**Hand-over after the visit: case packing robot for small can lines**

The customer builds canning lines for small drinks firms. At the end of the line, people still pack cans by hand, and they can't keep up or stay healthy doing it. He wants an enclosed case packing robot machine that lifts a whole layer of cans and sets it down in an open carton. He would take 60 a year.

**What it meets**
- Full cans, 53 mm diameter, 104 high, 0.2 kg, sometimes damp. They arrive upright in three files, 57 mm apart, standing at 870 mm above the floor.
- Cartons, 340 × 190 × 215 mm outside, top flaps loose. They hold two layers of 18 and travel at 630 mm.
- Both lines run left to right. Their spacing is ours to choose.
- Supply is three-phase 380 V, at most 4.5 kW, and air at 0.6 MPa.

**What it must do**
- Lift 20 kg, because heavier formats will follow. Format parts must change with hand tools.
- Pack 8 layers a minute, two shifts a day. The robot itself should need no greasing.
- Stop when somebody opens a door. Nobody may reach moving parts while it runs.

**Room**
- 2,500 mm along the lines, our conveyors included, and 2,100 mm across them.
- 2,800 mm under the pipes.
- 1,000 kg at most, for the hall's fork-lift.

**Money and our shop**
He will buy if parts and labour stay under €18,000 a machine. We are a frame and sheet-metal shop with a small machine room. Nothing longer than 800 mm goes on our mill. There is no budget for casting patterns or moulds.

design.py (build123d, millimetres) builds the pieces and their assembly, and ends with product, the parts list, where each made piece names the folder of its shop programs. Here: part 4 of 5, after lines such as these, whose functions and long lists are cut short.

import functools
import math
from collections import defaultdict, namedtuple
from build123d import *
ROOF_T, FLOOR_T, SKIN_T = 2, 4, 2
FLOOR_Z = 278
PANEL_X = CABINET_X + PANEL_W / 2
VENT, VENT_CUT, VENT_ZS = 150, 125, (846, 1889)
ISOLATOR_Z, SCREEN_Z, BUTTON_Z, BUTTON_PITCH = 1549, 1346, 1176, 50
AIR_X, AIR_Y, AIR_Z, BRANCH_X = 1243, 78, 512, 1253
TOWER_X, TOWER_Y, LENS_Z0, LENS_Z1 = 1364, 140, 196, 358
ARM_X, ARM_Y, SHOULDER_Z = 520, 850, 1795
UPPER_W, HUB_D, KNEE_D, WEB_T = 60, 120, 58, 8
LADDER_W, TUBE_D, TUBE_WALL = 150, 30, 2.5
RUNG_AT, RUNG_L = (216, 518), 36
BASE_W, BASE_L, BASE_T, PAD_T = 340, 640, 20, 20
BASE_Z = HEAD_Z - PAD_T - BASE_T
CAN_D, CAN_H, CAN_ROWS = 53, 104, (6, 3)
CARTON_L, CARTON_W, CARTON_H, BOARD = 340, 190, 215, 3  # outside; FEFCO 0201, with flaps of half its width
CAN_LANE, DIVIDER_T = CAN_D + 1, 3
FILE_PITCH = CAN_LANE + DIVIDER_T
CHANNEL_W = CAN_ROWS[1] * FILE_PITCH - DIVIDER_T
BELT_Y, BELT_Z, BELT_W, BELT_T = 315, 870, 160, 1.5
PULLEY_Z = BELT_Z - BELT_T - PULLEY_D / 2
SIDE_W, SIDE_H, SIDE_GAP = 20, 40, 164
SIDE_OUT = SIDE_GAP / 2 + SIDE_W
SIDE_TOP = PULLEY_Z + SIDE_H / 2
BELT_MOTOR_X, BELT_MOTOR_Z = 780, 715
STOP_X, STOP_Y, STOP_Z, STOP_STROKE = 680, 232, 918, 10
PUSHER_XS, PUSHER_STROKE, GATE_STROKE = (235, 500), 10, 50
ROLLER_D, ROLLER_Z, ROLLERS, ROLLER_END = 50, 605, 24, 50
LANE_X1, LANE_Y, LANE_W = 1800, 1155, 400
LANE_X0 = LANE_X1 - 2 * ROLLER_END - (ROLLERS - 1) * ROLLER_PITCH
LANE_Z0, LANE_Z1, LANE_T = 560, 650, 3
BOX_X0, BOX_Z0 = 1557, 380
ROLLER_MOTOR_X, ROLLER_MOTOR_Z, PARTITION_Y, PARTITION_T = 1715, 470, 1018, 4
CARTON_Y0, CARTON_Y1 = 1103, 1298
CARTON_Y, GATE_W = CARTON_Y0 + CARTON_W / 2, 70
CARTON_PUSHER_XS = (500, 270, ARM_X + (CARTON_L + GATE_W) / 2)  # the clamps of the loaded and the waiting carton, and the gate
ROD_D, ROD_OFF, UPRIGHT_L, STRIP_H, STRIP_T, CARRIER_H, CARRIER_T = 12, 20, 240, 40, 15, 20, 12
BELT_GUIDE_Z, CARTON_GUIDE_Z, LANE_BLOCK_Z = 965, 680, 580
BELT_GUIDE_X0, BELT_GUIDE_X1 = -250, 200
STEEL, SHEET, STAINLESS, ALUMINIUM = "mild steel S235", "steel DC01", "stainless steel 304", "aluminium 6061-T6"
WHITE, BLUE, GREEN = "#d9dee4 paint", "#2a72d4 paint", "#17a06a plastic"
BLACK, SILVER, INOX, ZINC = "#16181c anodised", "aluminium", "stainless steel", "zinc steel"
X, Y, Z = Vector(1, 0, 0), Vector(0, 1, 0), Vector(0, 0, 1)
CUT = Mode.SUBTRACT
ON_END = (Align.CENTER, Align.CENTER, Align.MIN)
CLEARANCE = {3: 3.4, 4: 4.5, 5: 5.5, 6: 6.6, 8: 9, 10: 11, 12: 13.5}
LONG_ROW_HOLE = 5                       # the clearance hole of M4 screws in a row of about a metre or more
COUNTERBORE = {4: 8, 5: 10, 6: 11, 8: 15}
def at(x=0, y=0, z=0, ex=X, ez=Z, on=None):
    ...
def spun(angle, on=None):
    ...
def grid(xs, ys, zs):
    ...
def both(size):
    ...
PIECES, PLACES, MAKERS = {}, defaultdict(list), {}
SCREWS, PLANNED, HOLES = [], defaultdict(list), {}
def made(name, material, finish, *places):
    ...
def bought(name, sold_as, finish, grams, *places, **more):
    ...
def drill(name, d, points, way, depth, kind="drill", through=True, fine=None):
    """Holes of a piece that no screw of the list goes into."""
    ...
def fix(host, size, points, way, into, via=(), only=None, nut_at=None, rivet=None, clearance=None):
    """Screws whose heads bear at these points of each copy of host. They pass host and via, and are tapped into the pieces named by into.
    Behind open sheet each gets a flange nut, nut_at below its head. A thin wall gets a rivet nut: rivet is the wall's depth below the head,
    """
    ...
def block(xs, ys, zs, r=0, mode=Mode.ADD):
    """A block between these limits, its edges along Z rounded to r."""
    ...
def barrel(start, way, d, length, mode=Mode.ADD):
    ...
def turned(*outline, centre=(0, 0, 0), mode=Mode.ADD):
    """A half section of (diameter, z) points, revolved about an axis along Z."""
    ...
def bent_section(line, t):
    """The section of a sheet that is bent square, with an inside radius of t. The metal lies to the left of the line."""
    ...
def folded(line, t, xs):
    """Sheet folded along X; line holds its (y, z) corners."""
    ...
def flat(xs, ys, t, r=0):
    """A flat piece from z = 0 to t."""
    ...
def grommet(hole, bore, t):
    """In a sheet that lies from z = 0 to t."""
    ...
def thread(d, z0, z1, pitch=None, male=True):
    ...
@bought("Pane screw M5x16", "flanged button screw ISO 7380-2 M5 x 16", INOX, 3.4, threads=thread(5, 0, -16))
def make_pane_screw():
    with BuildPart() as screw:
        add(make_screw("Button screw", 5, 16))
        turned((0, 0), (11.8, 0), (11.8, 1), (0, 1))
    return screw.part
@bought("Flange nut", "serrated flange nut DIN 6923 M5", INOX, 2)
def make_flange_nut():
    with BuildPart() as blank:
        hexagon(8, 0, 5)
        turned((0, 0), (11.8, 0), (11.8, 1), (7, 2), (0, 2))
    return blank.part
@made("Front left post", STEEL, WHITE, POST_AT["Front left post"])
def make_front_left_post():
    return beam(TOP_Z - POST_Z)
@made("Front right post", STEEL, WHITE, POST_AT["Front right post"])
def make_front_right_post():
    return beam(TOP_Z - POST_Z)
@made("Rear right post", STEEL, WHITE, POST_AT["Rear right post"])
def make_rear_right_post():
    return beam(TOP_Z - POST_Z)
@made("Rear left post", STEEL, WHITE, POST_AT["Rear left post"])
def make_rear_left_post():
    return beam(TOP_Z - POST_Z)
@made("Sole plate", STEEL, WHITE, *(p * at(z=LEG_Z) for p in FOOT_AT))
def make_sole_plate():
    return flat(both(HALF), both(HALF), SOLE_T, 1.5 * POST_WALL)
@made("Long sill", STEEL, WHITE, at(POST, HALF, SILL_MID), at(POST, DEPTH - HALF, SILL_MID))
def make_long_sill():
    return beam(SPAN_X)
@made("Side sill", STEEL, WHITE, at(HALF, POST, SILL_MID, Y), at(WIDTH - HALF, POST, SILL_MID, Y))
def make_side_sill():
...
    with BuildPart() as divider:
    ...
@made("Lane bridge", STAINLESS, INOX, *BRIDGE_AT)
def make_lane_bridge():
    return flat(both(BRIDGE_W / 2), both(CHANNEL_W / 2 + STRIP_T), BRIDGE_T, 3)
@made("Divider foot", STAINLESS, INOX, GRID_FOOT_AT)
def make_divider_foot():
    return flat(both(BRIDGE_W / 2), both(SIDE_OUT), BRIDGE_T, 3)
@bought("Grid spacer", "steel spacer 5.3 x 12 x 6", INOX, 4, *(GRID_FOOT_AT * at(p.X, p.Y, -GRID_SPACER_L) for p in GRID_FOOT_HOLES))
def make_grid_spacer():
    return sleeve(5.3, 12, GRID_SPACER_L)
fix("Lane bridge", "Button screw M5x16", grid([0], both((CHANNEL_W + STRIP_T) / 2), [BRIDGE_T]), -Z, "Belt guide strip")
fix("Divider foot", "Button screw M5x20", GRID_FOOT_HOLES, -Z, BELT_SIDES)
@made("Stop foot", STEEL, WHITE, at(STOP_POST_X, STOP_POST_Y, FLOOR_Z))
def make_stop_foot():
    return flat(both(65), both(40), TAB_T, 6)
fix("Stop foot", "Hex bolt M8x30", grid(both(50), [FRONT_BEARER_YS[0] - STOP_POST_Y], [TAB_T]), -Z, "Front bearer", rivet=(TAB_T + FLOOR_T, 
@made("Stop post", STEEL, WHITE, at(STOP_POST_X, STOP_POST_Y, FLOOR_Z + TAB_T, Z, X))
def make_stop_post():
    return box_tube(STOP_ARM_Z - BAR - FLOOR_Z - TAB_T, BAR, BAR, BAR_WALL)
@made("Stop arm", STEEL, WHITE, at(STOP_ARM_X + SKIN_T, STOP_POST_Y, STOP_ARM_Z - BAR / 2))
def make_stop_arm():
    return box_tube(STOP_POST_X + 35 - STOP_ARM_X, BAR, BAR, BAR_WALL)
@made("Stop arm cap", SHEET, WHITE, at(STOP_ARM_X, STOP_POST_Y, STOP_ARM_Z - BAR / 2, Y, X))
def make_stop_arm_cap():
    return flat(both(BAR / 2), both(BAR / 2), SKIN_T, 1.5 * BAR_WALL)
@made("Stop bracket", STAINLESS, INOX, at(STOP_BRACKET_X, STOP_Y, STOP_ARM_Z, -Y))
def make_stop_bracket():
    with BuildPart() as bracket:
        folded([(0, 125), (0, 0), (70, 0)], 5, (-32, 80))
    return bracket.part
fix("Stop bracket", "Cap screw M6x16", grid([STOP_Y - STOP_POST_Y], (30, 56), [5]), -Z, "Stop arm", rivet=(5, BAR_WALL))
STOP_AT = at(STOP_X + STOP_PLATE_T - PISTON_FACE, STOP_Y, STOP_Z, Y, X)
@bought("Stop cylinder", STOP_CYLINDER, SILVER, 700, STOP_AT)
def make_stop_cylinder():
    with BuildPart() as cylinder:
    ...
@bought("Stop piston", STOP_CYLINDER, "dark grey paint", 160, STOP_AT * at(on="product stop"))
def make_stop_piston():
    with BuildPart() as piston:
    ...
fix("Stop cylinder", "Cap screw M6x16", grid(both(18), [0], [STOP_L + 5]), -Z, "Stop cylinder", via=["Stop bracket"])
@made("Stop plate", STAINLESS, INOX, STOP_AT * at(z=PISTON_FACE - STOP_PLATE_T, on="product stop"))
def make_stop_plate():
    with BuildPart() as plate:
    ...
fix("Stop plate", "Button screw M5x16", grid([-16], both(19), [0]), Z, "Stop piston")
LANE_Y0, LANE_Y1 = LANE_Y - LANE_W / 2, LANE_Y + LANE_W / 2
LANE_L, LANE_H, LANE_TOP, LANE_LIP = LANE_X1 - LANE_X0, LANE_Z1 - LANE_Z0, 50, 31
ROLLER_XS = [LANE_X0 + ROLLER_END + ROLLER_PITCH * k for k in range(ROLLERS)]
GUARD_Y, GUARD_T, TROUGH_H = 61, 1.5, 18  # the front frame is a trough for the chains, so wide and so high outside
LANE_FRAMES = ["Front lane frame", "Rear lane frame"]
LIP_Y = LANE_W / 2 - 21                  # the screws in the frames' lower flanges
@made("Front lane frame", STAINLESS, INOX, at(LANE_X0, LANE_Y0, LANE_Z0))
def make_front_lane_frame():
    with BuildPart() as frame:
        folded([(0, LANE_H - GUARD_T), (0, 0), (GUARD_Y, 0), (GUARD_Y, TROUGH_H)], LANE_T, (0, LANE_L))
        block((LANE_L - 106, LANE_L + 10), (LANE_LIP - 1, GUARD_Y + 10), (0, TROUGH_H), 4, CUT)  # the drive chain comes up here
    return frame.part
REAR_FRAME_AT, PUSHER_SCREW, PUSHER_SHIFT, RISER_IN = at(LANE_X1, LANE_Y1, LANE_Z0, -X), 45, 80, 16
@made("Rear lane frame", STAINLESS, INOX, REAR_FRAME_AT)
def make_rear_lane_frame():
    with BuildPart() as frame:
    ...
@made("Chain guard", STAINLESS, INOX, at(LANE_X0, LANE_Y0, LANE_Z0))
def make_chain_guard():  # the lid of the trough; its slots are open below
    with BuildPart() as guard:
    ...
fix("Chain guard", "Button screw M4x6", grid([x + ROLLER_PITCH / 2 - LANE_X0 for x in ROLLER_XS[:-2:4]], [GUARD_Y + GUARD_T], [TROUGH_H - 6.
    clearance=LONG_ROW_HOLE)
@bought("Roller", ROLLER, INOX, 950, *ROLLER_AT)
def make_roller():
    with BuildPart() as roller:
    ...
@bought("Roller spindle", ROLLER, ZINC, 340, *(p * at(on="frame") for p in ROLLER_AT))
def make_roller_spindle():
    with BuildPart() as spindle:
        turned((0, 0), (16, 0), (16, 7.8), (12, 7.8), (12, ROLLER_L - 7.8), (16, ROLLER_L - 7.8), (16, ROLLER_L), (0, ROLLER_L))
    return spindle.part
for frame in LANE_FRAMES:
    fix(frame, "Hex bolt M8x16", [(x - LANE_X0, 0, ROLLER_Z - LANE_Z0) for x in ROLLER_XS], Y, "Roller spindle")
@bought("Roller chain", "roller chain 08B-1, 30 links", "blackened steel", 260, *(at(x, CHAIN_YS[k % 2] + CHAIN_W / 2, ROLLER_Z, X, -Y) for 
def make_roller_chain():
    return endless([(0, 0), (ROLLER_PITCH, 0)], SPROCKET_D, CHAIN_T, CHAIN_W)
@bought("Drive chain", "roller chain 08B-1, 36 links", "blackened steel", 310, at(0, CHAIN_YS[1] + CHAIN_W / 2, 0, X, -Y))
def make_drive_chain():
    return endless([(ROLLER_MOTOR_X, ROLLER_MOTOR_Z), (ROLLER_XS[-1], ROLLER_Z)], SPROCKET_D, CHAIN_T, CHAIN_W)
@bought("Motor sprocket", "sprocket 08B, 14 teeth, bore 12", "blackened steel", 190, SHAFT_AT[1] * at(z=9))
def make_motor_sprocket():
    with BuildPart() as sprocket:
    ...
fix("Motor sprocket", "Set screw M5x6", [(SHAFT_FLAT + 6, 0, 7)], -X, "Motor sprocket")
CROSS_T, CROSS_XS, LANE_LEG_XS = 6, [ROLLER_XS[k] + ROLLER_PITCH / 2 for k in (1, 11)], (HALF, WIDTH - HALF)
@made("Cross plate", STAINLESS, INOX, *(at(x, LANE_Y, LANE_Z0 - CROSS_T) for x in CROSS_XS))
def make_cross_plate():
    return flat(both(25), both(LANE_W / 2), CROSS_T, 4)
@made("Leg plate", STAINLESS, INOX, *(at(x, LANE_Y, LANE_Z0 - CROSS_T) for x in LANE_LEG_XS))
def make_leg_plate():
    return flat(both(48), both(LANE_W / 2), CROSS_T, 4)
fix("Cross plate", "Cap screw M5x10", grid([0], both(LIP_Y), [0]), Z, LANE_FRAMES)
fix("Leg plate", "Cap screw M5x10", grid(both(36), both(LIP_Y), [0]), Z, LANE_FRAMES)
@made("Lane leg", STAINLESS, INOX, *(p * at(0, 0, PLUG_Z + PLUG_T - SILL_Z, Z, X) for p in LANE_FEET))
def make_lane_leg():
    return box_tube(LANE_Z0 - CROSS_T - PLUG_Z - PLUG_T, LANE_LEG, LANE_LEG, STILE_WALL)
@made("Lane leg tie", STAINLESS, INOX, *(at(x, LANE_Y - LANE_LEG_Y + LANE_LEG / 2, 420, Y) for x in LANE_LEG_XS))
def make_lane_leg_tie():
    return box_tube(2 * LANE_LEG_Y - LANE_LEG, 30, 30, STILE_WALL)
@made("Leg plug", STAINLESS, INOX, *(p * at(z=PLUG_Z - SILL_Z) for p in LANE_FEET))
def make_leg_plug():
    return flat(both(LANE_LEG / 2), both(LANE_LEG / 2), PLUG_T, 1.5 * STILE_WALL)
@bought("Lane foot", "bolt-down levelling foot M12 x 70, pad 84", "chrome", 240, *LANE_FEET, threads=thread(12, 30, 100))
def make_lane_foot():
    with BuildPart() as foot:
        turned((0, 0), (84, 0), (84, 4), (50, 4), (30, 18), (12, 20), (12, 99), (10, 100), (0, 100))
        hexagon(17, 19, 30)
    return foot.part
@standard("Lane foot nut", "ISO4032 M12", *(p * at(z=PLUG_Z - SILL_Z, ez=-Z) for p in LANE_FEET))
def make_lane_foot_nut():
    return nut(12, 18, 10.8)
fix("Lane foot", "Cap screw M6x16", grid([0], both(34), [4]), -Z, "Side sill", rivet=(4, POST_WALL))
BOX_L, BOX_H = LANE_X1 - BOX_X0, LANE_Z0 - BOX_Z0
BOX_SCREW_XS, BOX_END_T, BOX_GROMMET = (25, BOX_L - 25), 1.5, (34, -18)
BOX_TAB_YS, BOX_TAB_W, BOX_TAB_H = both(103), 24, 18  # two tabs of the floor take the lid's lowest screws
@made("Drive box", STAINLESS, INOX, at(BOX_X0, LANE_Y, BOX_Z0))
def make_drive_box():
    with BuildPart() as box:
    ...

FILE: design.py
fix("Drive box", "Cap screw M5x16", grid(BOX_SCREW_XS, both(LIP_Y), [BOX_H - LANE_T]), Z, LANE_FRAMES, rivet=(LANE_T, LANE_T))


def box_end():
    y, t = LANE_W / 2 + BOX_END_T, BOX_END_T
    folded([(y, -24), (y, 2 * t), (-y, 2 * t), (-y, -24)], t, (0, BOX_H))


@made("Drive box lid", STAINLESS, INOX, at(LANE_X1, LANE_Y, BOX_Z0, Z, X))
def make_drive_box_lid():
    with BuildPart() as lid:
        box_end()
    return lid.part


@made("Drive box back", STAINLESS, INOX, at(BOX_X0, LANE_Y, BOX_Z0, Z, -X))
def make_drive_box_back():
    with BuildPart() as back:
        box_end()
        barrel((*BOX_GROMMET, 0), Z, 14, 2 * BOX_END_T, CUT)
    return back.part


GROMMET_AT = PLACES["Drive box back"][0] * at(*BOX_GROMMET, BOX_END_T)


@bought("Box grommet", "rubber grommet for a 14 hole and an 8 cable", "black rubber", 1.2, GROMMET_AT, material="rubber")
def make_box_grommet():
    return grommet(14, 8, BOX_END_T)


for end in ("Drive box lid", "Drive box back"):
    for side in both(1):
        fix(end, "Button screw M5x12", grid((35, BOX_H - 40), [side * (LANE_W / 2 + BOX_END_T)], [-13]), -Y * side, "Drive box", rivet=(BOX_END_T, LANE_T))
fix("Drive box lid", "Cap screw M4x6", grid([BOX_TAB_H - 7], BOX_TAB_YS, [2 * BOX_END_T]), -Z, "Drive box")

PARTITION_AT, CHAIN_TAKE_UP = at(BOX_X0 + BOX_L / 2, PARTITION_Y, BOX_Z0 + LANE_T), 6


@made("Motor bracket", STAINLESS, INOX, PARTITION_AT)
def make_motor_bracket():  # it walls the drive chain in; the motor slides down its slots to take up wear
    with BuildPart() as bracket:
        folded([(0, BOX_H - LANE_T + TROUGH_H), (0, 0), (68, 0)], PARTITION_T, both(BOX_L / 2 - 5))
        x, _, z = (PARTITION_AT.loc.inverse() * GEAR_MOTOR_AT[1].loc).position
        with BuildSketch(Plane.XZ), Locations((x, z - CHAIN_TAKE_UP / 6)):
            SlotCenterToCenter(CHAIN_TAKE_UP, MOTOR_SLOT_W, rotation=90)
            with Locations(MOTOR_HOLES):
                SlotCenterToCenter(CHAIN_TAKE_UP, CLEARANCE[6], rotation=90)
        extrude(amount=-PARTITION_T, mode=CUT)
    return bracket.part


fix("Motor bracket", "Button screw M6x16", grid(both(80), (28, 56), [-LANE_T]), Z, "Motor bracket", via=["Drive box"], rivet=(LANE_T, PARTITION_T))

# ---------------------------------------------------------------- five pushers, each about the line of its mount's screws, y toward the lane
# Each runs from end to end of its stroke, and that end is where its work needs it: none stalls on a can or a carton
PUSHER, GATE = (f"twin-rod air cylinder 20 x {stroke} with speed controls and reed switches" for stroke in (PUSHER_STROKE, GATE_STROKE))
PUSHERS = {"hold-back": 28, "squaring pusher": 12, "carton clamp": -5, "queue clamp": -5, "carton gate": 0}  # how far each ram stands behind that line
RISER_H, RISER_Y, MOUNT_T, MOUNT_EDGE, RAM_H, RAM_SCREW = 50, LANE_Y1 - RISER_IN, 8, 7, 24, 27
PUSHER_AT = [BELT * at(x, SIDE_W / 2 - SIDE_OUT, SIDE_TOP) for x in PUSHER_XS] + [at(x, RISER_Y, LANE_Z1 + RISER_H, -X) for x in CARTON_PUSHER_XS]
RAM_AT = [p * at(0, -back, MOUNT_T + 13, -X, Y, name) for p, (name, back) in zip(PUSHER_AT, PUSHERS.items())]  # z toward the lane, y up
MOUNT_HOLES = grid(both(PUSHER_SCREW), [0], [MOUNT_T])


@made("Pusher mount", ALUMINIUM, SILVER, *PUSHER_AT)
def make_pusher_mount():
    return flat(both(55), (-108, MOUNT_EDGE), MOUNT_T, 6)


@made("Pusher riser", "aluminium 6063-T6", SILVER, *(p * at(z=-RISER_H) for p in PUSHER_AT[2:]))
def make_pusher_riser():
    return flat(both(55), both(10), RISER_H)


fix("Pusher mount", "Cap screw M5x20", MOUNT_HOLES, -Z, "Front belt side", only=[0, 1])
fix("Pusher mount", "Cap screw M5x70", MOUNT_HOLES, -Z, "Flange nut", via=["Pusher riser", "Rear lane frame"], only=[2, 3, 4], nut_at=MOUNT_T + RISER_H + LANE_T)
BORES, PUSHER_L = both(16), 78           # a cylinder's length without its stroke


def pusher_ports(stroke):
    return 12 - PUSHER_L - stroke, -26


def twin_cylinder(stroke):
    with BuildPart() as cylinder:
        block(both(34), both(13), (-PUSHER_L - stroke, -10), 2)
        for x in BORES:
            barrel((x, 0, -10), -Z, 10.1, 40, CUT)
            barrel((x, 0, -50), -Z, 20, stroke + 10, CUT)
            barrel((x, 0, -PUSHER_L - stroke), Z, 22, 3, CUT)  # end plugs
        for z in pusher_ports(stroke):
            barrel((34, 0, z), X, 11, 16)
    return cylinder.part


def twin_ram(stroke):
    with BuildPart() as ram:
        block(both(33), both(RAM_H / 2), (-10, 0), 2)
        for x in BORES:
            barrel((x, 0, -10), -Z, 10, stroke + 45)
            barrel((x, 0, -50 - stroke), -Z, 19.8, 10)
    return ram.part


@bought("Pusher cylinder", PUSHER, SILVER, 300, *(p * at(on="frame") for p in RAM_AT[:4]))
def make_pusher_cylinder():
    return twin_cylinder(PUSHER_STROKE)


@bought("Pusher ram", PUSHER, SILVER, 110, *RAM_AT[:4])
def make_pusher_ram():
    return twin_ram(PUSHER_STROKE)


@bought("Gate cylinder", GATE, SILVER, 420, RAM_AT[4] * at(on="frame"))
def make_gate_cylinder():
    return twin_cylinder(GATE_STROKE)


@bought("Gate ram", GATE, SILVER, 160, RAM_AT[4])
def make_gate_ram():
    return twin_ram(GATE_STROKE)


for cylinder in ("Pusher cylinder", "Gate cylinder"):
    fix(cylinder, "Cap screw M4x35", grid([0], [13], (-70, -30)), -Y, "Pusher mount")

# The hold-back stops the queue by form: its three fingers wait over the dividers and the front guide, and step aside into the gaps between
# the seventh and the eighth can of each file. The belt stands while the head picks
COMB_X, COMB_T, COMB_BAR, COMB_GAP = STOP_X - (CAN_ROWS[0] + 1) * CAN_D, 6, 20, 6
CHANNEL_Y0 = BELT_Y - CHANNEL_W / 2


@made("Hold-back comb", STAINLESS, INOX, RAM_AT[0])
def make_hold_back_comb():
    ram = RAM_AT[0].point(0, 0, 0)
    x, tip, bar = ram.X - COMB_X - COMB_T / 2, DIVIDER_Z1 + 3 - ram.Z, BELT_Z + CAN_H + COMB_GAP - ram.Z
    fingers = [CHANNEL_Y0 - ram.Y + k * FILE_PITCH for k in range(CAN_ROWS[1])]  # their faces toward the cans
    with BuildPart() as comb:
        with BuildSketch():
            Polygon((35, -RAM_H / 2), (35, RAM_H / 2), (-12, RAM_H / 2), (x + 44, bar + COMB_BAR), (x + 20, bar + COMB_BAR), (x + 20, bar), (-37, -RAM_H / 2), align=None)
        extrude(amount=COMB_T, dir=Z)
        extrude(Plane((0, bar + COMB_BAR, 0), X, -Y) * bent_section([(x, fingers[-1]), (x, 0), (x + 24, 0)], COMB_T), COMB_BAR, dir=-Y)
        for z in fingers:
            block((x, x + COMB_T), (tip, bar), (z - DIVIDER_T, z))
    return comb.part


PAD_FACE, PAD_H, SQUARING_X0 = CHANNEL_Y0 - PUSHER_AT[0].point(0, 0, 0).Y, DIVIDER_Z1 - SIDE_TOP - MOUNT_T, 335


@made("Can pad", "acetal (POM)", "white plastic", PUSHER_AT[0] * at(z=MOUNT_T))
def make_can_pad():  # the fixed front guide, from the green one to the squaring bar
    return flat((-55, SQUARING_X0 - 4 - PUSHER_XS[0]), (-7, PAD_FACE), PAD_H, 5)


drill("Can pad", COUNTERBORE[5], [p - Z * MOUNT_T for p in MOUNT_HOLES], Z, 6, "counterbore", False)  # over the heads of the mount's screws
fix("Can pad", "Cap screw M4x30", grid(both(25), [0], [23]), -Z, "Pusher mount")


@made("Squaring bar", ALUMINIUM, SILVER, RAM_AT[1])
def make_squaring_bar():  # at the end of its stroke it is the front guide of the pick station, and it backs off for the lift
    return flat((PUSHER_XS[1] - STOP_X + 6, PUSHER_XS[1] - SQUARING_X0), (1, 25), CHANNEL_Y0 - PUSHER_STROKE - RAM_AT[1].point(0, 0, 0).Y, 4)


# Each clamp ends its stroke 2 inside the carton's width, which its sponge takes up, opposite a raised length of the front guide.
# The queue clamp keeps the waiting carton until the loaded one has left and the gate has shut again
CLAMP_L, SPONGE_T, CLAMP_SQUEEZE = 140, 5, 2
CLAMP_T = RAM_AT[2].point(0, 0, 0).Y - PUSHER_STROKE - SPONGE_T - (CARTON_Y0 + CARTON_W - CLAMP_SQUEEZE)


@made("Carton pad", "acetal (POM)", "white plastic", RAM_AT[4])
def make_carton_pad():  # the gate
    return flat(both(GATE_W / 2), both(RAM_H / 2), 36, 4)


@made("Clamp pad", ALUMINIUM, SILVER, *RAM_AT[2:4])
def make_clamp_pad():
    return flat(both(CLAMP_L / 2), both(RAM_H / 2), CLAMP_T)


@bought("Clamp sponge", "self-adhesive EPDM foam strip 24 x 5, 140 long", "black rubber", 3, *(p * at(z=CLAMP_T) for p in RAM_AT[2:4]), material="foam")
def make_clamp_sponge():
    return flat(both(CLAMP_L / 2), both(RAM_H / 2), SPONGE_T)


fix("Hold-back comb", "Cap screw M4x12", grid(both(RAM_SCREW), [0], [COMB_T]), -Z, "Pusher ram")
fix("Squaring bar", "Cap screw M4x12", grid(both(RAM_SCREW), [7], [5]), -Z, "Pusher ram")
fix("Clamp pad", "Cap screw M4x30", grid(both(RAM_SCREW), [0], [23]), -Z, "Pusher ram")
fix("Carton pad", "Cap screw M4x30", grid(both(RAM_SCREW), [0], [23]), -Z, "Gate ram")

# Flap openers, at two opposite corners of the carton. Each blade waits level above the flaps, swings down into its corner, and leans both flaps
# there outward by 13 degrees; x points into the carton, y up, z along the axis
OPENER = "rotary air cylinder with table, size 10, 90 degrees, with reed switches"
OPENERS = ("front flap opener", "rear flap opener")
RIM_Z = ROLLER_Z + ROLLER_D / 2 + CARTON_H
OPENER_H, SHELF_T, SHELF_W, OPENER_SWING = 36, 4, 70, 90
SHELF_Z = RIM_Z + CARTON_W / 2 + 8
BLADE_OFF, BLADE_IN, BLADE_HALF, BLADE_TIP, LUG_HALF = 16, 4, 36, 3, 14
TABLE_Z, TABLE_T, OPENER_L = BLADE_HALF + 2 * SKIN_T, 8, 34
OPENER_AT = [at(ARM_X, CARTON_Y) * spun(180 * k) * at(BOARD - CARTON_L / 2, BOARD - CARTON_W / 2, SHELF_Z + OPENER_H / 2, X + Y, X - Y) * at(BLADE_IN - BLADE_OFF, on=name)
             for k, name in enumerate(OPENERS)]
OPENER_PORTS = [Vector(x, 0, TABLE_Z + TABLE_T + OPENER_L + 12) for x in (-20, -4)]


@bought("Opener body", OPENER, SILVER, 330, *(p * at(on="frame") for p in OPENER_AT))
def make_opener_body():
    with BuildPart() as body:
        block(both(30), both(OPENER_H / 2), (TABLE_Z + TABLE_T, TABLE_Z + TABLE_T + OPENER_L), 2)
        turned((0, 0), (12.1, 0), (12.1, 6), (16.1, 6), (16.1, 26), (0, 26), centre=(0, 0, TABLE_Z + TABLE_T), mode=CUT)
        for port in OPENER_PORTS:
            barrel(port, -Z, 10, 12)
    return body.part


@bought("Opener table", OPENER, "steel", 70, *OPENER_AT)
def make_opener_table():
    with BuildPart() as table:
        turned((0, -TABLE_T), (32, -TABLE_T), (32, -0.1), (12, -0.1), (12, 6.1), (16, 6.1), (16, 25.9), (0, 25.9), centre=(0, 0, TABLE_Z + TABLE_T))
    return table.part


@made("Opener blade", STAINLESS, INOX, *OPENER_AT)
def make_opener_blade():
    length = SHELF_Z + OPENER_H / 2 - RIM_Z - 8
    with BuildPart() as blade:
        with BuildSketch(Plane((0, BLADE_OFF, 0), X, -Y)) as outline:
            half = [(-LUG_HALF, BLADE_HALF), (LUG_HALF + 6, BLADE_HALF), (length, BLADE_TIP)]
            Polygon(*((x, -z) for x, z in half), *reversed(half), align=None)
            fillet(outline.vertices().group_by(Axis.X)[-1], 2)
        extrude(amount=SKIN_T)
        folded([(-LUG_HALF + 4, TABLE_Z), (BLADE_OFF, TABLE_Z), (BLADE_OFF, 0)][::-1], SKIN_T, both(LUG_HALF))
    return blade.part


fix("Opener blade", "Button screw M4x8", grid(both(9), [0], [TABLE_Z - SKIN_T]), Z, "Opener table")
SHELF_AT = {"Front opener bracket": at(381, LANE_Y0, LANE_Z0), "Rear opener bracket": at(625, LANE_Y1, LANE_Z0, -X)}


def opener_bracket(reach):
    """On the outside of a lane frame, y toward the lane."""
    folded([(reach, SHELF_Z - LANE_Z0), (-SHELF_T, SHELF_Z - LANE_Z0), (-SHELF_T, 5)], SHELF_T, both(SHELF_W / 2))


@made("Front opener bracket", STAINLESS, INOX, SHELF_AT["Front opener bracket"])
def make_front_opener_bracket():
    with BuildPart() as bracket:
        opener_bracket(122)
    return bracket.part


@made("Rear opener bracket", STAINLESS, INOX, SHELF_AT["Rear opener bracket"])
def make_rear_opener_bracket():
    with BuildPart() as bracket:
        opener_bracket(36)
        barrel(within(SHELF_AT["Rear opener bracket"], at(ROLLER_XS[12], LANE_Y1, ROLLER_Z)).point(0, 0, 0), -Y, 24, SHELF_T, CUT)  # for a roller's bolt
    return bracket.part


for bracket in SHELF_AT:
    fix(bracket, "Cap screw M5x16", grid(both(24), [-SHELF_T], (15, 73)), Y, LANE_FRAMES, rivet=(SHELF_T, LANE_T))
fix("Opener body", "Cap screw M5x12", grid([15], [-OPENER_H / 2 - SHELF_T], [TABLE_Z + TABLE_T + z for z in (9, 25)]), Y, "Opener body", via=list(SHELF_AT))

# Two eyes look across the belt at the pick station, three look down from the bridge for a queue in each file, and one looks up between the rollers for the carton
EYE = "diffuse photoelectric sensor 24 V with foot"
CAN_EYE_AT, CARTON_EYE_AT = [BELT * at(x, SIDE_W / 2 - SIDE_OUT, SIDE_TOP) for x in (620, 388)], at(CROSS_XS[1], 1200, LANE_Z0, Y)


def photo_eye(lens, look):
    with BuildPart() as sensor:
        block(both(26), both(7), (0, 3), 3)
        block(both(15), both(7), (0, 20), 2)
        barrel(lens, -look, 9, 1, CUT)
    return sensor.part


@bought("Can eye", f"{EYE}, side view, background suppression, range 1 to 30 mm", "#1d3f7a plastic", 30, *CAN_EYE_AT)
def make_can_eye():  # it is blind to the bright divider behind the first file
    return photo_eye((0, 7, 12), Y)


@bought("Carton eye", f"{EYE}, top view", "#1d3f7a plastic", 30, CARTON_EYE_AT)
def make_carton_eye():
    return photo_eye((0, 0, 20), Z)


@bought("Lane eye", f"{EYE}, view through the foot", "#1d3f7a plastic", 30, *(BRIDGE_AT[1] * at(0, y, BRIDGE_T, Y) for y in FILE_YS))
def make_lane_eye():
    return photo_eye((0, 0, 0), -Z)


for eye, base, length in (("Can eye", "Front belt side", 10), ("Carton eye", "Cross plate", 10), ("Lane eye", "Lane bridge", 8)):
    fix(eye, f"Cap screw M4x{length}", grid(both(21), [0], [3]), -Z, base)

ISLAND_AT, VALVES, VALVE_PITCH, ISLAND_HALF = at(300, BELT_Y, FLOOR_Z), 7, 26, 116
DUMP_AT, DUMP_HALF = at(505, BELT_Y, FLOOR_Z), 44


@bought("Valve island", "valve island on EtherCAT, seven 5/2 valves and 16 sensor inputs, 24 V 8 W", "dark grey paint", 1450, ISLAND_AT)
def make_valve_island():
    with BuildPart() as island:
        block(both(ISLAND_HALF), both(30), (0, 22), 3)
        with Locations((0, 0, 22)), GridLocations(VALVE_PITCH, 0, VALVES, 1):
            Box(VALVE_PITCH - 2, 90, 36, align=ON_END)
    return island.part


@bought("Dump valve", "soft-start dump valve G1/4, 3/2 normally closed, 24 V 3 W, with silencer and a regulator set to 0.2 MPa", "#a9aaa6 paint", 650, DUMP_AT)
def make_dump_valve():  # the safety relay feeds its coil: without it, the island and all its cylinders are vented
    with BuildPart() as valve:
        block(both(DUMP_HALF - 10), both(36), (0, 4), 3)
        block(both(DUMP_HALF - 10), both(20), (0, 40), 2)
        barrel((-DUMP_HALF, 0, 20), X, 18, 2 * DUMP_HALF)
        block((4, 30), both(15), (40, 62), 2)  # coil
        barrel((-17, 0, 40), Z, 28, 24)  # regulator knob
        barrel((17, 20, 22), Y, 16, 30)  # silencer
    return valve.part


fix("Valve island", "Cap screw M5x35", grid(both(ISLAND_HALF - 10), [0], [22]), -Z, "Floor", rivet=(22, FLOOR_T))
fix("Dump valve", "Cap screw M5x16", grid([-10], both(29), [4]), -Z, "Floor", rivet=(4, FLOOR_T))

# ---------------------------------------------------------------- side guides; a station has its origin on the conveyor's side, y toward the lane
CARTON_GUIDE_L = LANE_L - 30
GUIDE_T, STUB_L = STRIP_T + CARRIER_T, CARRIER_T - 1
CROSS_OFF, END_STATION = -16, 200
Station = namedtuple("Station", "place height reach low")  # of the guide above the block, to its carrier's back, of the upright's end
STATIONS = [Station(BELT * at(x, side * SIDE_OUT, PULLEY_Z, -X * side), BELT_GUIDE_Z - PULLEY_Z, SIDE_OUT - CHANNEL_W / 2 - GUIDE_T, -66)
            for side in both(1) for x in (20, 122)]
STATIONS += [Station(at(x, LANE_Y0, LANE_BLOCK_Z), CARTON_GUIDE_Z - LANE_BLOCK_Z, CARTON_Y0 - GUIDE_T - LANE_Y0, -128)
             for x in (LANE_X0 + END_STATION, 480, LANE_X1 - END_STATION)]
STATIONS += [Station(at(x, LANE_Y1, LANE_BLOCK_Z, -X), CARTON_GUIDE_Z - LANE_BLOCK_Z, LANE_Y1 - CARTON_Y1 - GUIDE_T, -30)
             for x in (LANE_X0 + END_STATION, 900, LANE_X1 - END_STATION)]
LONG_REACH = [s for s in STATIONS if s.reach > 60]
SHORT_REACH = [s for s in STATIONS if s.reach <= 60]
ROD_BORE, FOOT_L = ROD_D + 0.1, ROD_OFF + 16
FOOT_HOLES = grid(both(15), [-FOOT_L], [0])


@made("Foot block", ALUMINIUM, SILVER, *(s.place for s in STATIONS))
def make_foot_block():
    with BuildPart() as foot:
        block(both(22), (-FOOT_L, 0), both(11), 2)
    return foot.part


drill("Foot block", ROD_BORE, [(0, -ROD_OFF, 11)], -Z, 22)
fix("Foot block", "Cap screw M5x50", FOOT_HOLES, Y, BELT_SIDES, only=range(4))
fix("Foot block", "Cap screw M5x45", FOOT_HOLES, Y, "Flange nut", via=LANE_FRAMES, only=range(4, 10), nut_at=FOOT_L + LANE_T)
fix("Foot block", "Cap screw M6x12", [(0, -ROD_OFF - ROD_D / 2 - 12, 0)], Y, "Foot block")


@made("Guide upright", STAINLESS, INOX, *(s.place * at(0, -ROD_OFF, s.low) for s in STATIONS))
def make_guide_upright():
    return rod_blank(UPRIGHT_L, 0)


def rod_blank(length, stub):
    """Along z from 0; an M8 stub may stand on its upper end."""
    top = [(ROD_D - 1, length), (0, length)]
    if stub:
        top[1:] = [(6.2, length), (6.2, length + 2), (8, length + 2), (8, length + stub - 1), (6, length + stub), (0, length + stub)]
    with BuildPart() as rod:
        turned((0, 0), (ROD_D - 2, 0), (ROD_D, 1), (ROD_D, length - 0.5), *top)
    return rod.part


@made("Cross block", ALUMINIUM, SILVER, *(s.place * at(0, -ROD_OFF, s.height) for s in STATIONS))
def make_cross_block():
    with BuildPart() as cross:
        block((CROSS_OFF - 12, 12), (-16, 10), (-12, 16), 2)
    return cross.part


drill("Cross block", ROD_BORE, [(0, 0, 16)], -Z, 28)
drill("Cross block", ROD_BORE, [(CROSS_OFF, -16, 0)], Y, 28)
fix("Cross block", "Cap screw M6x12", [(0, -ROD_D / 2 - 12, 0)], Y, "Cross block")
fix("Cross block", "Cap screw M6x12", [(CROSS_OFF, 0, ROD_D / 2 + 12)], -Z, "Cross block", only=range(7))
fix("Cross block", "Clamp lever M6x12", [(CROSS_OFF, 0, ROD_D / 2 + 12)], -Z, "Cross block", only=range(7, 10))


@bought("Clamp lever M6x12", "adjustable clamp lever M6 x 12", "black plastic", 30, threads=thread(6, 0, -12))
def make_clamp_lever():
    with BuildPart() as lever:
        turned((0, -12), (5, -12), (6, -11.5), (6, 0), (13, 0), (14, 18), (10, 21), (0, 21))
        with BuildSketch(Plane.XZ):
            Polygon((0, 10), (0, 19), (-58, 36), (-60, 31), align=None)
        extrude(amount=4.5, both=True)
    return lever.part


CROSS_ROD_LS = {"Short cross rod": 70, "Long cross rod": 165}


def cross_rod_places(stations, length):
    return [s.place * at(CROSS_OFF, s.reach - length, s.height, X, Y) for s in stations]


@made("Short cross rod", STAINLESS, INOX, *cross_rod_places(SHORT_REACH, CROSS_ROD_LS["Short cross rod"]))
def make_short_cross_rod():
    return rod_blank(CROSS_ROD_LS["Short cross rod"], STUB_L)


@made("Long cross rod", STAINLESS, INOX, *cross_rod_places(LONG_REACH, CROSS_ROD_LS["Long cross rod"]))
def make_long_cross_rod():
    return rod_blank(CROSS_ROD_LS["Long cross rod"], STUB_L)

for rod, length in CROSS_ROD_LS.items():
    PIECES[rod]["threads"] = thread(8, length + 2, length + STUB_L)

BELT_GUIDE_L = BELT_GUIDE_X1 - BELT_GUIDE_X0
BELT_GUIDES = [BELT * at((BELT_GUIDE_X0 + BELT_GUIDE_X1) / 2, side * CHANNEL_W / 2, BELT_GUIDE_Z, -X * side) for side in both(1)]
CARTON_GUIDES = [at((LANE_X0 + LANE_X1) / 2, y, CARTON_GUIDE_Z, ex) for y, ex in ((CARTON_Y0, X), (CARTON_Y1, -X))]


def guide_bar(length, ys, h):
    with BuildPart() as bar:
        block(both(length / 2), ys, both(h / 2))
    return bar.part


@made("Belt guide strip", "HDPE", GREEN, *BELT_GUIDES)
def make_belt_guide_strip():
    return guide_bar(BELT_GUIDE_L, (-STRIP_T, 0), STRIP_H)


@made("Carton guide strip", "HDPE", GREEN, *CARTON_GUIDES)
def make_carton_guide_strip():
    return guide_bar(CARTON_GUIDE_L, (-STRIP_T, 0), STRIP_H)


BACKING_X0, BACKING_X1 = CARTON_PUSHER_XS[1] - CLAMP_L / 2, ARM_X + CARTON_L / 2


@made("Clamp backing", "HDPE", GREEN, at((BACKING_X0 + BACKING_X1) / 2, CARTON_Y0, CARTON_GUIDE_Z + STRIP_H))
def make_clamp_backing():
    return guide_bar(BACKING_X1 - BACKING_X0, (-STRIP_T, 0), STRIP_H)


fix("Clamp backing", "Cap screw M5x50", grid((-220, 0, 220), [-STRIP_T / 2], [STRIP_H / 2]), -Z, "Carton guide strip")


@made("Belt guide carrier", "aluminium 6063-T6", SILVER, *BELT_GUIDES)
def make_belt_guide_carrier():
    return guide_bar(BELT_GUIDE_L - 16, (-GUIDE_T, -STRIP_T), CARRIER_H)


@made("Carton guide carrier", "aluminium 6063-T6", SILVER, *CARTON_GUIDES)
def make_carton_guide_carrier():
    return guide_bar(CARTON_GUIDE_L - 16, (-GUIDE_T, -STRIP_T), CARRIER_H)


for guide, places, stations, xs, hole in (("Belt guide", BELT_GUIDES, STATIONS[:4], (-200, 0, 200), CLEARANCE[4]),
                                          ("Carton guide", CARTON_GUIDES, STATIONS[4:], range(-1140, 1141, 285), LONG_ROW_HOLE)):
    fix(f"{guide} carrier", "Button screw M4x20", grid(xs, [-GUIDE_T], [0]), Y, f"{guide} strip", clearance=hole)
    for station in stations:  # the cross rods screw into the carriers
        owner = next(p for p in places if p.way(Y).dot(station.place.way(Y)) > 0)
        drill(f"{guide} carrier", 8, [(owner.loc.inverse() * station.place.loc * Pos(CROSS_OFF, station.reach, station.height)).position], Y, CARRIER_T, "tap")


# ---------------------------------------------------------------- cables and air tubes
MAINS, CONTROL, AIR_TUBE, EARTH = "black rubber", "grey plastic", "#1f5fd0 plastic", "#9cb82a plastic"


def xyz(v):
    return [round(c, 4) for c in v]


def cable(d, finish, *corners):
    """A fixed run through these corners, each rounded to four diameters."""
    corners = [Vector(c) for c in corners]
    ways = [(b - a).normalized() for a, b in zip(corners, corners[1:])]
    points = [(corners[0], ways[0])]
    for corner, before, after in zip(corners[1:], ways, ways[1:]):
        back = max(4 * d * math.tan(math.radians(before.get_angle(after)) / 2), d)
        points += [(corner - before * back, before), (corner + after * back, after)]
    points.append((corners[-1], ways[-1]))
    kept = [p for p, q in zip(points, points[1:]) if (p[0] - q[0]).length > 1] + points[-1:]
    return {"d": d, "finish": finish, "through": [["frame", xyz(p), xyz(way)] for p, way in kept]}


def terminal(name, copy, dx, up):
    """A terminal on the upper or lower face of a piece of switchgear, and the duct next to it."""
    x, y, _ = (PLATE_AT.loc.inverse() * PLACES[name][copy].loc).position
    height = CLIPPED[name][3] if name in CLIPPED else SCREWED[name][2]
    return x + dx, y + up * height / 2, min((duct for duct in DUCT_YS if (duct - y) * up > 0), key=lambda duct: abs(duct - y))


def ducted(lane, d, finish, start, end):
    (x0, y0, duct0), (x1, y1, duct1) = terminal(*start), terminal(*end)
    between = [] if duct0 == duct1 else [(DUCT_X, duct0), (DUCT_X, duct1)]
    return cable(d, finish, *(PLATE_AT.point(x, y, 13 + 6 * (lane % 7)) for x, y in [(x0, y0), (x0, duct0), *between, (x1, duct1), (x1, y1)]))


def from_strip(way, x):
    """The first corners of a cable that leaves the terminal strip, which has 19 ways, and comes forward to x."""
    strip_x, top, _ = terminal("Terminal strip", 0, 20 * (way - 9), 1)
    start = PLATE_AT.point(strip_x, top, 28)
    return start, start + Z * 34, Vector(x, start.Y, start.Z + 34)


def from_front(name, copy, dx, dy, x):
    start = PLACES[name][copy].point(dx, dy, (CLIPPED[name] if name in CLIPPED else SCREWED[name])[-1])
    return start, Vector(x, start.Y, start.Z)


def through(entry, way, start, x_out):
    """On from the corners of start, through one grommet of an entry in the cabinet's wall, to x_out in the cell."""
    hole, last = entry.point(ENTRY_PITCH * (way - ENTRY_WAYS // 2), 0, 0), start[-1]
    rise = math.copysign(1, hole.Z - last.Z)
    return (*start, last + Z * rise * 130, Vector(last.X, hole.Y, hole.Z - rise * 130), Vector(last.X, hole.Y, hole.Z), Vector(x_out, hole.Y, hole.Z))


def to_panel(start, z, y):
    """On from the corners of start to the back of something on the control panel."""
    last = start[-1]
    return (*start, (last.X, 124, last.Z), (last.X, 124, z), (last.X, y, z))


def carried(place, point, way):
    return [place.body or "frame", xyz(place.point(*point)), xyz(place.way(Vector(way).normalized()))]


def arm_lines():
    """Air tube and cable from the junction block along the front upper arm and the right forearm tube to the ejector, with a loop at each pivot."""
    frame, upper, fore, tube_z = at(), UPPER_AT[0], FORE_AT[0], LADDER_W / 2
    beside_clip, on_tube = Y * (CLIP_LEAD_Y - CLIP_HOSE_Y), lambda p: Vector(0, p.X, p.Y)
    stations = [(JUNCTION_AT, (-8, 40, 12), Y, X * 16), (frame, (612, 585, 1940), (-0.1, 0.1, -1), X * 9), (frame, (590, 660, 1872), (-0.2, 1, -0.3), X * 9),
                (upper, (-20, -40, 62), (-0.3, 1, 0), Z * 9), (upper, (40, 25, 52), (1, 0, -0.1), Y * 9),
                *((upper, (x + dx, CLIP_HOSE_Y, (UPPER_W + CLIP_H) / 2), X, beside_clip) for x in CLIP_XS for dx in both(14)),
                (upper, (400, -52, 38), (1, -0.5, 0.1), Y * 9), (upper, (450, -68, 76), (0.2, 0, 1), X * -9), (fore, (100, 58, 104), (1, -0.3, -0.1), Z * 9),
                (fore, (RUNG_AT[0], 26, 78), X, Z * 8), *((fore, Vector(x, 0, tube_z) + on_tube(TIE_HOSE), X, on_tube(TIE_LEAD - TIE_HOSE)) for x in TIE_XS),
                (fore, (RUNG_AT[1], 26, 78), X, Z * 8), (fore, (600, 36, 100), (1, 0.15, 0.4), Y * 9),
                (EJECTOR_AT, (4, -36, 120), (0, 0.15, -1), Y * 18), (EJECTOR_AT, EJECTOR_AIR, -Z, EJECTOR_PLUG - EJECTOR_AIR)]
    return [{"d": d, "finish": finish, "through": [carried(place, Vector(p) + beside * k, way) for place, p, way, beside in stations]}
            for k, (d, finish) in enumerate(((HOSE_D, AIR_TUBE), (LEAD_D, MAINS)))]


def door_earth():
    """It hangs in a loop between its two clips, across the cabinet door's hinges."""
    on_post, on_door = EARTH_CLIP_AT
    held = on_post.point(0, 0, TAB_HOLE_Z)
    run = cable(5, EARTH, *from_strip(15, 1385), (1385, 170, 932), (held.X, held.Y, 932), held)
    run["through"] += [carried(on_post, (70, 0, TAB_HOLE_Z), X), carried(at(), (1455, 148, 715), (1, 1.2, 0)),
                       *(carried(on_door, (x, 0, TAB_HOLE_Z), -X) for x in (70, 0)), carried(EARTH_AT[2], (22, 0, 4), -X)]
    return run


def cylinder_lines():
    """Two air tubes and the reed switches' cable to each actuator; the two flap openers share a valve."""
    lines = []
    for k, ram in enumerate([*RAM_AT, STOP_AT, *OPENER_AT]):
        if k < 5:
            ends = [*((50, 0, z) for z in pusher_ports(GATE_STROKE if k == 4 else PUSHER_STROKE)), (34, 0, -51)]
        else:
            ends = [(0, 46, 40), (0, 46, 84), (0, 30, 62)] if k == 5 else [*OPENER_PORTS, OPENER_PORTS[1] + Vector(16, 0, -12)]
        for port, end in enumerate(ram.point(*p) for p in ends):
            valve = ISLAND_AT.point(VALVE_PITCH * (min(k, VALVES - 1) - VALVES // 2), (-15, 15, 38)[port], 58)
            lift = valve + Z * (26 + 8 * port)
            if k < 2:  # up through the stand's cover
                rise, bend = TUBE_WAY + Vector((-7, 7, 0)[port], (2 * k - 1) * (7, 7, 11)[port], lift.Z), end - X * (26, 26, 42)[port]
                corners = [rise, (rise.X, rise.Y, 700), (bend.X, bend.Y, 790), bend, end]
            elif k == 5:
                over = end + Z * (44, 30, 38)[port]
                corners = [(940 + 10 * port, lift.Y, lift.Z), (940 + 10 * port, lift.Y, over.Z), over, end]
            else:  # along the floor and under the rollers
                bend = end + (X * (30, 30, 46)[port] if k < 5 else ram.way(Z) * (30, 30, 42)[port])
                drop = Vector(bend.X, bend.Y) if k != 6 else Vector(SHELF_AT["Front opener bracket"].point(8 * port, 0, 0).X, LANE_Y0 - 40)
                corners = [(valve.X, 470, lift.Z), (drop.X + 8 * port, 700, FLOOR_Z + 5), drop + Z * (FLOOR_Z + 5), *[drop + Z * end.Z] * (k == 6), bend, end]
            lines.append(cable(*((6, AIR_TUBE) if port < 2 else (4, MAINS)), valve, lift, *corners))
    return lines


# Rails and loads
#   3 x 380 V, 20 A: floor entry, isolator, main breaker, filter, two contactors in series, then the two servo drives (8.4 A, 21 A peak) and, behind a
#     6 A breaker, the two inverters (1.5 A). Each servo motor has a power cable with earth and brake cores (4 x 2.5 + 2 x 0.75) and an encoder cable.
#     The drives' control supply comes from the control breaker, ahead of the contactors, so that they keep their position and their bus with a door open.
#     The controller caps the two servos' joint output at 2,000 W.
#   Earth: from the supply to the terminal strip, and from there to frame, control panel and cabinet door; the motors' through their cables.
#   24 V, 10 A: control breaker, power supply, fuse module; from there the controller, the two brake relays and through them the brakes (2 x 0.9 A), and
#     the terminal strip, which feeds screen, fan, tower, buttons, valves and sensors.
#   The emergency stop and the five door switches, in series on two channels, go to the safety relay. At once it tells the controller to ramp down and
#     drops the dump valve, which vents the six cylinders and the two flap openers; its delayed contacts then take the drives' torque away and drop both
#     contactors and the two brake relays. It needs the reset button. The thermal switches of the braking resistors lie in series with the contactors' coils.
#   Inputs, 14 of 32: six eyes, vacuum and pressure switch, start, halt, safety relay, thermal switches and the two inverters' faults. The 16 reed
#     switches go to the valve island, which is on the controller's bus. Outputs, 7 of 16: tower, ejector and inverters.
#   Air, 0.6 MPa: oil-free from the filter-regulator to the ejector, whose own valves draw the vacuum and blow the cans off; oiled to the dump valve,
#     and from its regulator at 0.2 MPa to the valve island. Without power the ejector's check valve keeps the vacuum.
#   The fixed runs are tied to the frame every 300 mm; these ties are left out
DUCTED = [(5, MAINS, ("Main breaker", 0, 0, -1), ("Mains filter", 0, -20, 1)), (5, MAINS, ("Mains filter", 0, 20, 1), ("Contactor", 0, 0, 1)),
          (5, MAINS, ("Contactor", 0, 0, -1), ("Contactor", 1, -20, -1)),
          *((5, MAINS, ("Contactor", 1, 20, 1), end) for end in (("Servo drive", 0, -20, 1), ("Servo drive", 1, -20, 1), ("Conveyor breaker", 0, 0, 1))),
          *((4, MAINS, ("Conveyor breaker", 0, 0, -1), ("Conveyor inverter", k, -20, 1)) for k in range(2)),
          (4, MAINS, ("Main breaker", 0, -20, -1), ("Control breaker", 0, 0, -1)), (4, MAINS, ("Control breaker", 0, 0, 1), ("Power supply", 0, 0, 1)),
          (5, "red plastic", ("Power supply", 0, 20, -1), ("Fuse module", 0, 0, 1)),
          *((4, "red plastic", ("Fuse module", 0, 0, -1), end) for end in (("Terminal strip", 0, 160, -1), ("Motion controller", 0, 0, -1))),
          *((4, "yellow plastic", ("Safety relay", 0, 0, -1), ("Servo drive", k, 40, 1)) for k in range(2)),
          (4, "red plastic", ("Terminal strip", 0, 120, -1), ("Safety relay", 0, 0, -1)), (5, CONTROL, ("Terminal strip", 0, -40, -1), ("Input output module", 0, 0, -1)),
          (4, CONTROL, ("Motion controller", 0, 40, 1), ("Input output module", 0, -20, 1)),
          *((4, "yellow plastic", ("Safety relay", 0, 0, 1), end) for end in (("Contactor", 0, 20, -1), ("Contactor", 1, 0, -1), ("Brake relay", 0, 0, 1), ("Brake relay", 1, 0, 1))),
          *((4, CONTROL, ("Brake relay", k, 0, -1), ("Servo drive", k, 0, 1)) for k in range(2)),
          *((4, "green plastic", ("Motion controller", 0, 40 * (1 - 2 * k), -1), ("Servo drive", k, 20, 1)) for k in range(2)),
          *((4, CONTROL, ("Input output module", 0, 20, -1), ("Conveyor inverter", k, 20, 1)) for k in range(2)),
          *((4, "red plastic", ("Fuse module", 0, 0, 1), ("Brake relay", k, 0, 1)) for k in range(2)),
          *((4, MAINS, ("Control breaker", 0, 0, 1), ("Servo drive", k, -40, 1)) for k in range(2)),
          (4, "yellow plastic", ("Safety relay", 0, 0, 1), ("Input output module", 0, 20, 1)),
          (4, "yellow plastic", ("Safety relay", 0, 20, -1), ("Terminal strip", 0, 100, -1)),
          (4, "green plastic", ("Servo drive", 1, 20, -1), ("Terminal strip", 0, 60, -1))]


def cables():
    runs = [ducted(k, *wire) for k, wire in enumerate(DUCTED)]
    power, encoder = ([motor.point(*plug) for motor in MOTOR_AT] for plug in (POWER_PLUG, ENCODER_PLUG))
    over = BASE_Z + BASE_T + 7
    switches = [p.point(0, 11, -10) for p in PLACES["Door switch"]]
    coil = DUMP_AT.point(17, 15, 52)
    breaker, panel_lug = PLACES["Main breaker"][0].point(0, 0, 72), EARTH_AT[1].point(0, 0, 4)
    runs += [
        cable(14, MAINS, MAINS_ENTRY.point(4 * ENTRY_PITCH, 0, -60), MAINS_ENTRY.point(4 * ENTRY_PITCH, 0, 1535 - FLOOR_Z), (PANEL_X, 160, 1535), (PANEL_X, 76, 1535)),
        cable(11, MAINS, (PANEL_X, 76, 1565), (PANEL_X, breaker.Y, 1565), (PANEL_X, breaker.Y, breaker.Z), breaker),
        cable(5, EARTH, *to_panel(from_strip(10, PANEL_X + 12), ISOLATOR_Z, 76)),
        cable(5, EARTH, *from_strip(4, 1170), *(EARTH_AT[0].point(x, 0, z) for x, z in ((55, 108), (55, 4), (22, 4)))),
        cable(5, EARTH, *to_panel(from_strip(11, panel_lug.X + 90), panel_lug.Z, panel_lug.Y), panel_lug + X * 22), door_earth(),
        *(cable(5, MAINS, *from_front("Servo drive", k, 30, 80, 1315 + 39 * k), (p.X, p.Y, 1500), p) for k, p in enumerate(r.point(0, -66, 20) for r in PLACES["Braking resistor"])),
        *(cable(4, "yellow plastic", *from_front("Contactor", k, 0, 0, p.X), (p.X, p.Y, 1750), p) for k, p in enumerate(r.point(-16, -66, 10) for r in PLACES["Braking resistor"])),
        # the arm's motors
        cable(11, MAINS, *through(UPPER_ENTRY, 8, from_front("Servo drive", 0, -20, -70, 1330), 980), (760, 860, over), (power[0].X, 860, over),
              (power[0].X, 860, power[0].Z), power[0]),
        cable(7, MAINS, *through(UPPER_ENTRY, 7, from_front("Servo drive", 0, 20, 20, 1300), 960), (760, 830, over), (encoder[0].X, 830, over),
              (encoder[0].X, 830, encoder[0].Z), encoder[0]),
        cable(11, MAINS, *through(UPPER_ENTRY, 10, from_front("Servo drive", 1, -20, -70, 1330), 900), (power[1].X, 790, 1960), (power[1].X, 870, power[1].Z), power[1]),
        cable(7, MAINS, *through(UPPER_ENTRY, 9, from_front("Servo drive", 1, 20, 20, 1300), 990), (encoder[1].X, 800, 1900), (encoder[1].X, 880, encoder[1].Z), encoder[1]),
        # doors, suction head, tower and control panel
        cable(5, CONTROL, *through(UPPER_ENTRY, 0, from_strip(14, 1280), 1020), (1020, switches[1].Y, switches[1].Z), switches[1] + X * 30),
        cable(5, CONTROL, *through(UPPER_ENTRY, 6, from_strip(17, 1280), 1025), (1025, 800, 2030), (1025, switches[2].Y, switches[2].Z), switches[2] + X * 30),
        cable(5, CONTROL, switches[1] - X * 30, switches[0] + X * 30), cable(5, CONTROL, switches[2] - X * 30, switches[3] + X * 30),
        cable(5, CONTROL, *from_strip(17, 1400), (1400, 590, switches[4].Z), (switches[4].X, 590, switches[4].Z), switches[4] - Y * 30),
        cable(5, CONTROL, *through(UPPER_ENTRY, 5, from_strip(16, 1290), 800), (700, 710, 1996), JUNCTION_AT.point(18, -30, 12)),
        cable(6, CONTROL, *from_strip(0, TOWER_X), (TOWER_X, TOWER_Y, 1100), TOWER_AT.point(0, 0, 0)),
        cable(6, CONTROL, *to_panel(from_front("Motion controller", 0, 0, 0, 1215), SCREEN_Z, 32)),
        cable(4, "red plastic", *to_panel(from_strip(6, 1330), SCREEN_Z, 32)),
        *(cable(4, CONTROL, *to_panel(from_strip(way, PANEL_X + x + 8), BUTTON_Z, 50)) for way, x in zip((1, 2, 3, 5, 7), BUTTON_XS)),
        cable(4, "red plastic", *to_panel(from_strip(8, PANEL_X), VENT_ZS[0], 52)),
        cable(4, CONTROL, *from_strip(9, RECESS_PORTS[2][0]), (RECESS_PORTS[2][0], 410, RECESS_PORTS[2][1]), GUARD_AT.point(0, 0, 0)),
        # conveyors
        cable(8, MAINS, *through(LOWER_ENTRY, 0, from_front("Conveyor inverter", 0, 0, 5, 1300), BELT_MOTOR_X), (BELT_MOTOR_X, 302, 340), GEAR_MOTOR_AT[0].point(0, -66, -115)),
        cable(8, MAINS, *through(LOWER_ENTRY, 10, from_front("Conveyor inverter", 1, 0, 5, 1310), 1000), (1000, 1137, 300), (1440, 1137, 300), GROMMET_AT.point(0, 0, 50),
              GEAR_MOTOR_AT[1].point(-22, -56, -115)),
        cable(7, CONTROL, *through(LOWER_ENTRY, 2, from_strip(12, 1200), 446), (446, 300, 289), ISLAND_AT.point(ISLAND_HALF, -15, 11)),
        cable(4, "yellow plastic", *through(LOWER_ENTRY, 5, from_strip(14, 1260), coil.X), (coil.X, 420, coil.Z), coil),
        cable(4, MAINS, *through(LOWER_ENTRY, 3, from_strip(13, 1220), 670), (670, 330, 340), (670, 330, 640), (570, 290, 770), (570, 192, 800), (570, 192, 878), (620, 192, 878),
              CAN_EYE_AT[0].point(0, -7, 12)),
        cable(4, MAINS, *through(LOWER_ENTRY, 4, from_strip(13, 1240), 660), (660, 322, 340), (660, 322, 648), (388, 290, 700), (388, 186, 780), (388, 186, 878),
              CAN_EYE_AT[1].point(0, -7, 12)),
        *(cable(4, MAINS, *through(LOWER_ENTRY, 6 + k, from_strip(13, 1250 + 8 * k), p.X + 30 + 6 * k), (p.X + 30 + 6 * k, 450, 340), (p.X + 30 + 6 * k, 450, p.Z),
                (p.X + 30 + 6 * k, p.Y, p.Z), p) for k, p in enumerate(eye.point(0, -7, 12) for eye in reversed(PLACES["Lane eye"]))),
        cable(4, MAINS, *through(LOWER_ENTRY, 9, from_strip(18, 1240), 683), (683, 1100, 340), (683, 1100, 572), CARTON_EYE_AT.point(-60, 0, 12), CARTON_EYE_AT.point(-15, 0, 12)),
        # air
        cable(10, AIR_TUBE, AIR_AT.point(-AIR_BODY / 2, 18, 22), (1130, AIR_Y + 18, AIR_Z + 22), (1130, AIR_Y, AIR_TEE_Z), (BRANCH_X - 28, AIR_Y, AIR_TEE_Z)),
        cable(4, AIR_TUBE, (BRANCH_X, AIR_Y, AIR_TEE_Z + 26), (BRANCH_X, AIR_Y, 680), (1175, 113, 680), GUARD_AT.point(0, 20, 7)),
        cable(10, AIR_TUBE, *through(UPPER_ENTRY, 4, (Vector(AIR_OUT_X, AIR_Y + 25, AIR_TEE_Z), Vector(AIR_OUT_X, 200, AIR_TEE_Z), Vector(1365, 520, AIR_TEE_Z)), 900),
              (760, 680, 1996), JUNCTION_AT.point(18, 0, 12)),
        cable(10, AIR_TUBE, (AIR_OUT_X, AIR_Y + 25, AIR_Z), (AIR_OUT_X, 200, AIR_Z), (1250, 570, 340), (700, 570, 340), (590, 420, 340), (590, BELT_Y, 312),
              DUMP_AT.point(DUMP_HALF, 0, 20)),
        cable(10, AIR_TUBE, DUMP_AT.point(-DUMP_HALF, 0, 20), ISLAND_AT.point(ISLAND_HALF, 8, 14)),
        *arm_lines(), *cylinder_lines()]
    return runs


# ---------------------------------------------------------------- joins, joints and order of assembly
def chosen(name, pick):
    """The numbers, from 0, of a piece's copies: all, those listed, or those on the body named."""
    if isinstance(pick, str):
        return [k for k, p in enumerate(PLACES[name]) if (p.body or "frame") == pick]
    return list(range(len(PLACES[name])) if pick is None else pick)


def names(name, pick=None):
    return [f"{name}-{k + 1}" for k in chosen(name, pick)]


def by_direction(moves, travel):
    steps = defaultdict(list)
    for copy, way in moves:
        steps[tuple(xyz(way))].append(copy)
    return [{"put": copies, "from": list(way), "travel": travel} for way, copies in steps.items()]


def put(name, way, travel=150, pick=None):
    """Steps for a piece's copies; way is where they come from, in the piece's own coordinates."""
    return by_direction([(f"{name}-{k + 1}", PLACES[name][k].way(way)) for k in chosen(name, pick)], travel)


def unit(copies, way, travel=150):
    """One step for the parts of a bought unit; way is in the machine's coordinates."""
    return [{"put": copies, "from": xyz(way), "travel": travel}]


def units(parts, way, travel=150, pick=None):
    return [step for k in chosen(parts[0], pick) for step in unit([f"{n}-{k + 1}" for n in parts], PLACES[parts[0]][k].way(way), travel)]


def screws(host, pick=None, singly=False, out=None, size=None):
    """Steps for the screws of a piece and their nuts; out: the moves that lead on to the outside from above their holes; size: only those of this thread."""
    own = [s for s in SCREWS if s.host == host and s.copy in chosen(host, pick) and size in (None, s.d)]
    travel = max(s.length for s in own) + 5
    if out:
        return [{"put": [s.name], "path": [xyz(v) for v in (s.place.way(Z) * travel, *out)]} for s in own]
    steps = [step for some in ([[s] for s in own] if singly else [own]) for step in by_direction([(s.name, s.place.way(Z)) for s in some], travel)]
    return steps + [step for s in own if s.nut for step in unit([s.nut], s.place.way(-Z), 50)]


def rivets(host, pick=None):
    """Steps for the rivet nuts that take the screws of a piece."""
    return [step for s in SCREWS if s.rivet and s.host == host and s.copy in chosen(host, pick) for step in unit([s.rivet], s.place.way(Z), 20)]


def shims(host):
    return put("Packing shim", Z, 20, [k for k, s in enumerate(SHIMMED) if s.host == host])


def earth_set(k):
    return put("Earth stud", -Z, 40, [k]) + [step for name in ("Earth lock washer", "Earth lug", "Earth nut") for step in put(name, Z, 30, [k])]


def fit(name, way, travel=150, pick=None):
    return rivets(name, pick) + put(name, way, travel, pick) + screws(name, pick)


def aside(name, steps, *path):
    """What is built aside as a group, and the moves that lead from its place to the outside."""
    move = {"path": [xyz(v) for v in path]} if len(path) > 1 else {"from": xyz(path[0].normalized()), "travel": round(path[0].length)} if path else {}
    return [{"group": name, "steps": steps}, {"put": [f"@{name}"], **move}]


def wound(name):
    """A chain is closed in place by its link; the endless timing belt slides on together with its two pulleys."""
    return [{"put": names(name), "in_place": "wound"}]


def frame_order():
    steps = put("Front left post", X) + put("Long sill", X, pick=[0]) + put("Front header", X) + put("Front right post", Z)
    steps += put("Front mullion", -Z) + put("Side sill", X) + put("Left header", X) + put("Right header", X)
    steps += put("Rear left post", Y) + put("Rear right post", Z) + put("Long sill", Y, pick=[1]) + put("Rear header", Y)
    steps += put("Sole plate", -Z) + put("Floor bearer", -Z) + put("Front bearer", -Z)
    steps += put("Floor", Z, 2000) + put("Side mullion", Z)
    steps += put("Cabinet post", X, 2000) + put("Cabinet wall", Y, 2000) + put("Cabinet back", Y, 2000) + put("Cabinet header", Z) + put("Roof beam", Z)
    return steps + put("Door keeper", Z) + put("Door rebate", Z) + put("Base pad", -Z) + put("Left rail", Y) + put("Right rail", -Y) + put("Corner brace", -Y)
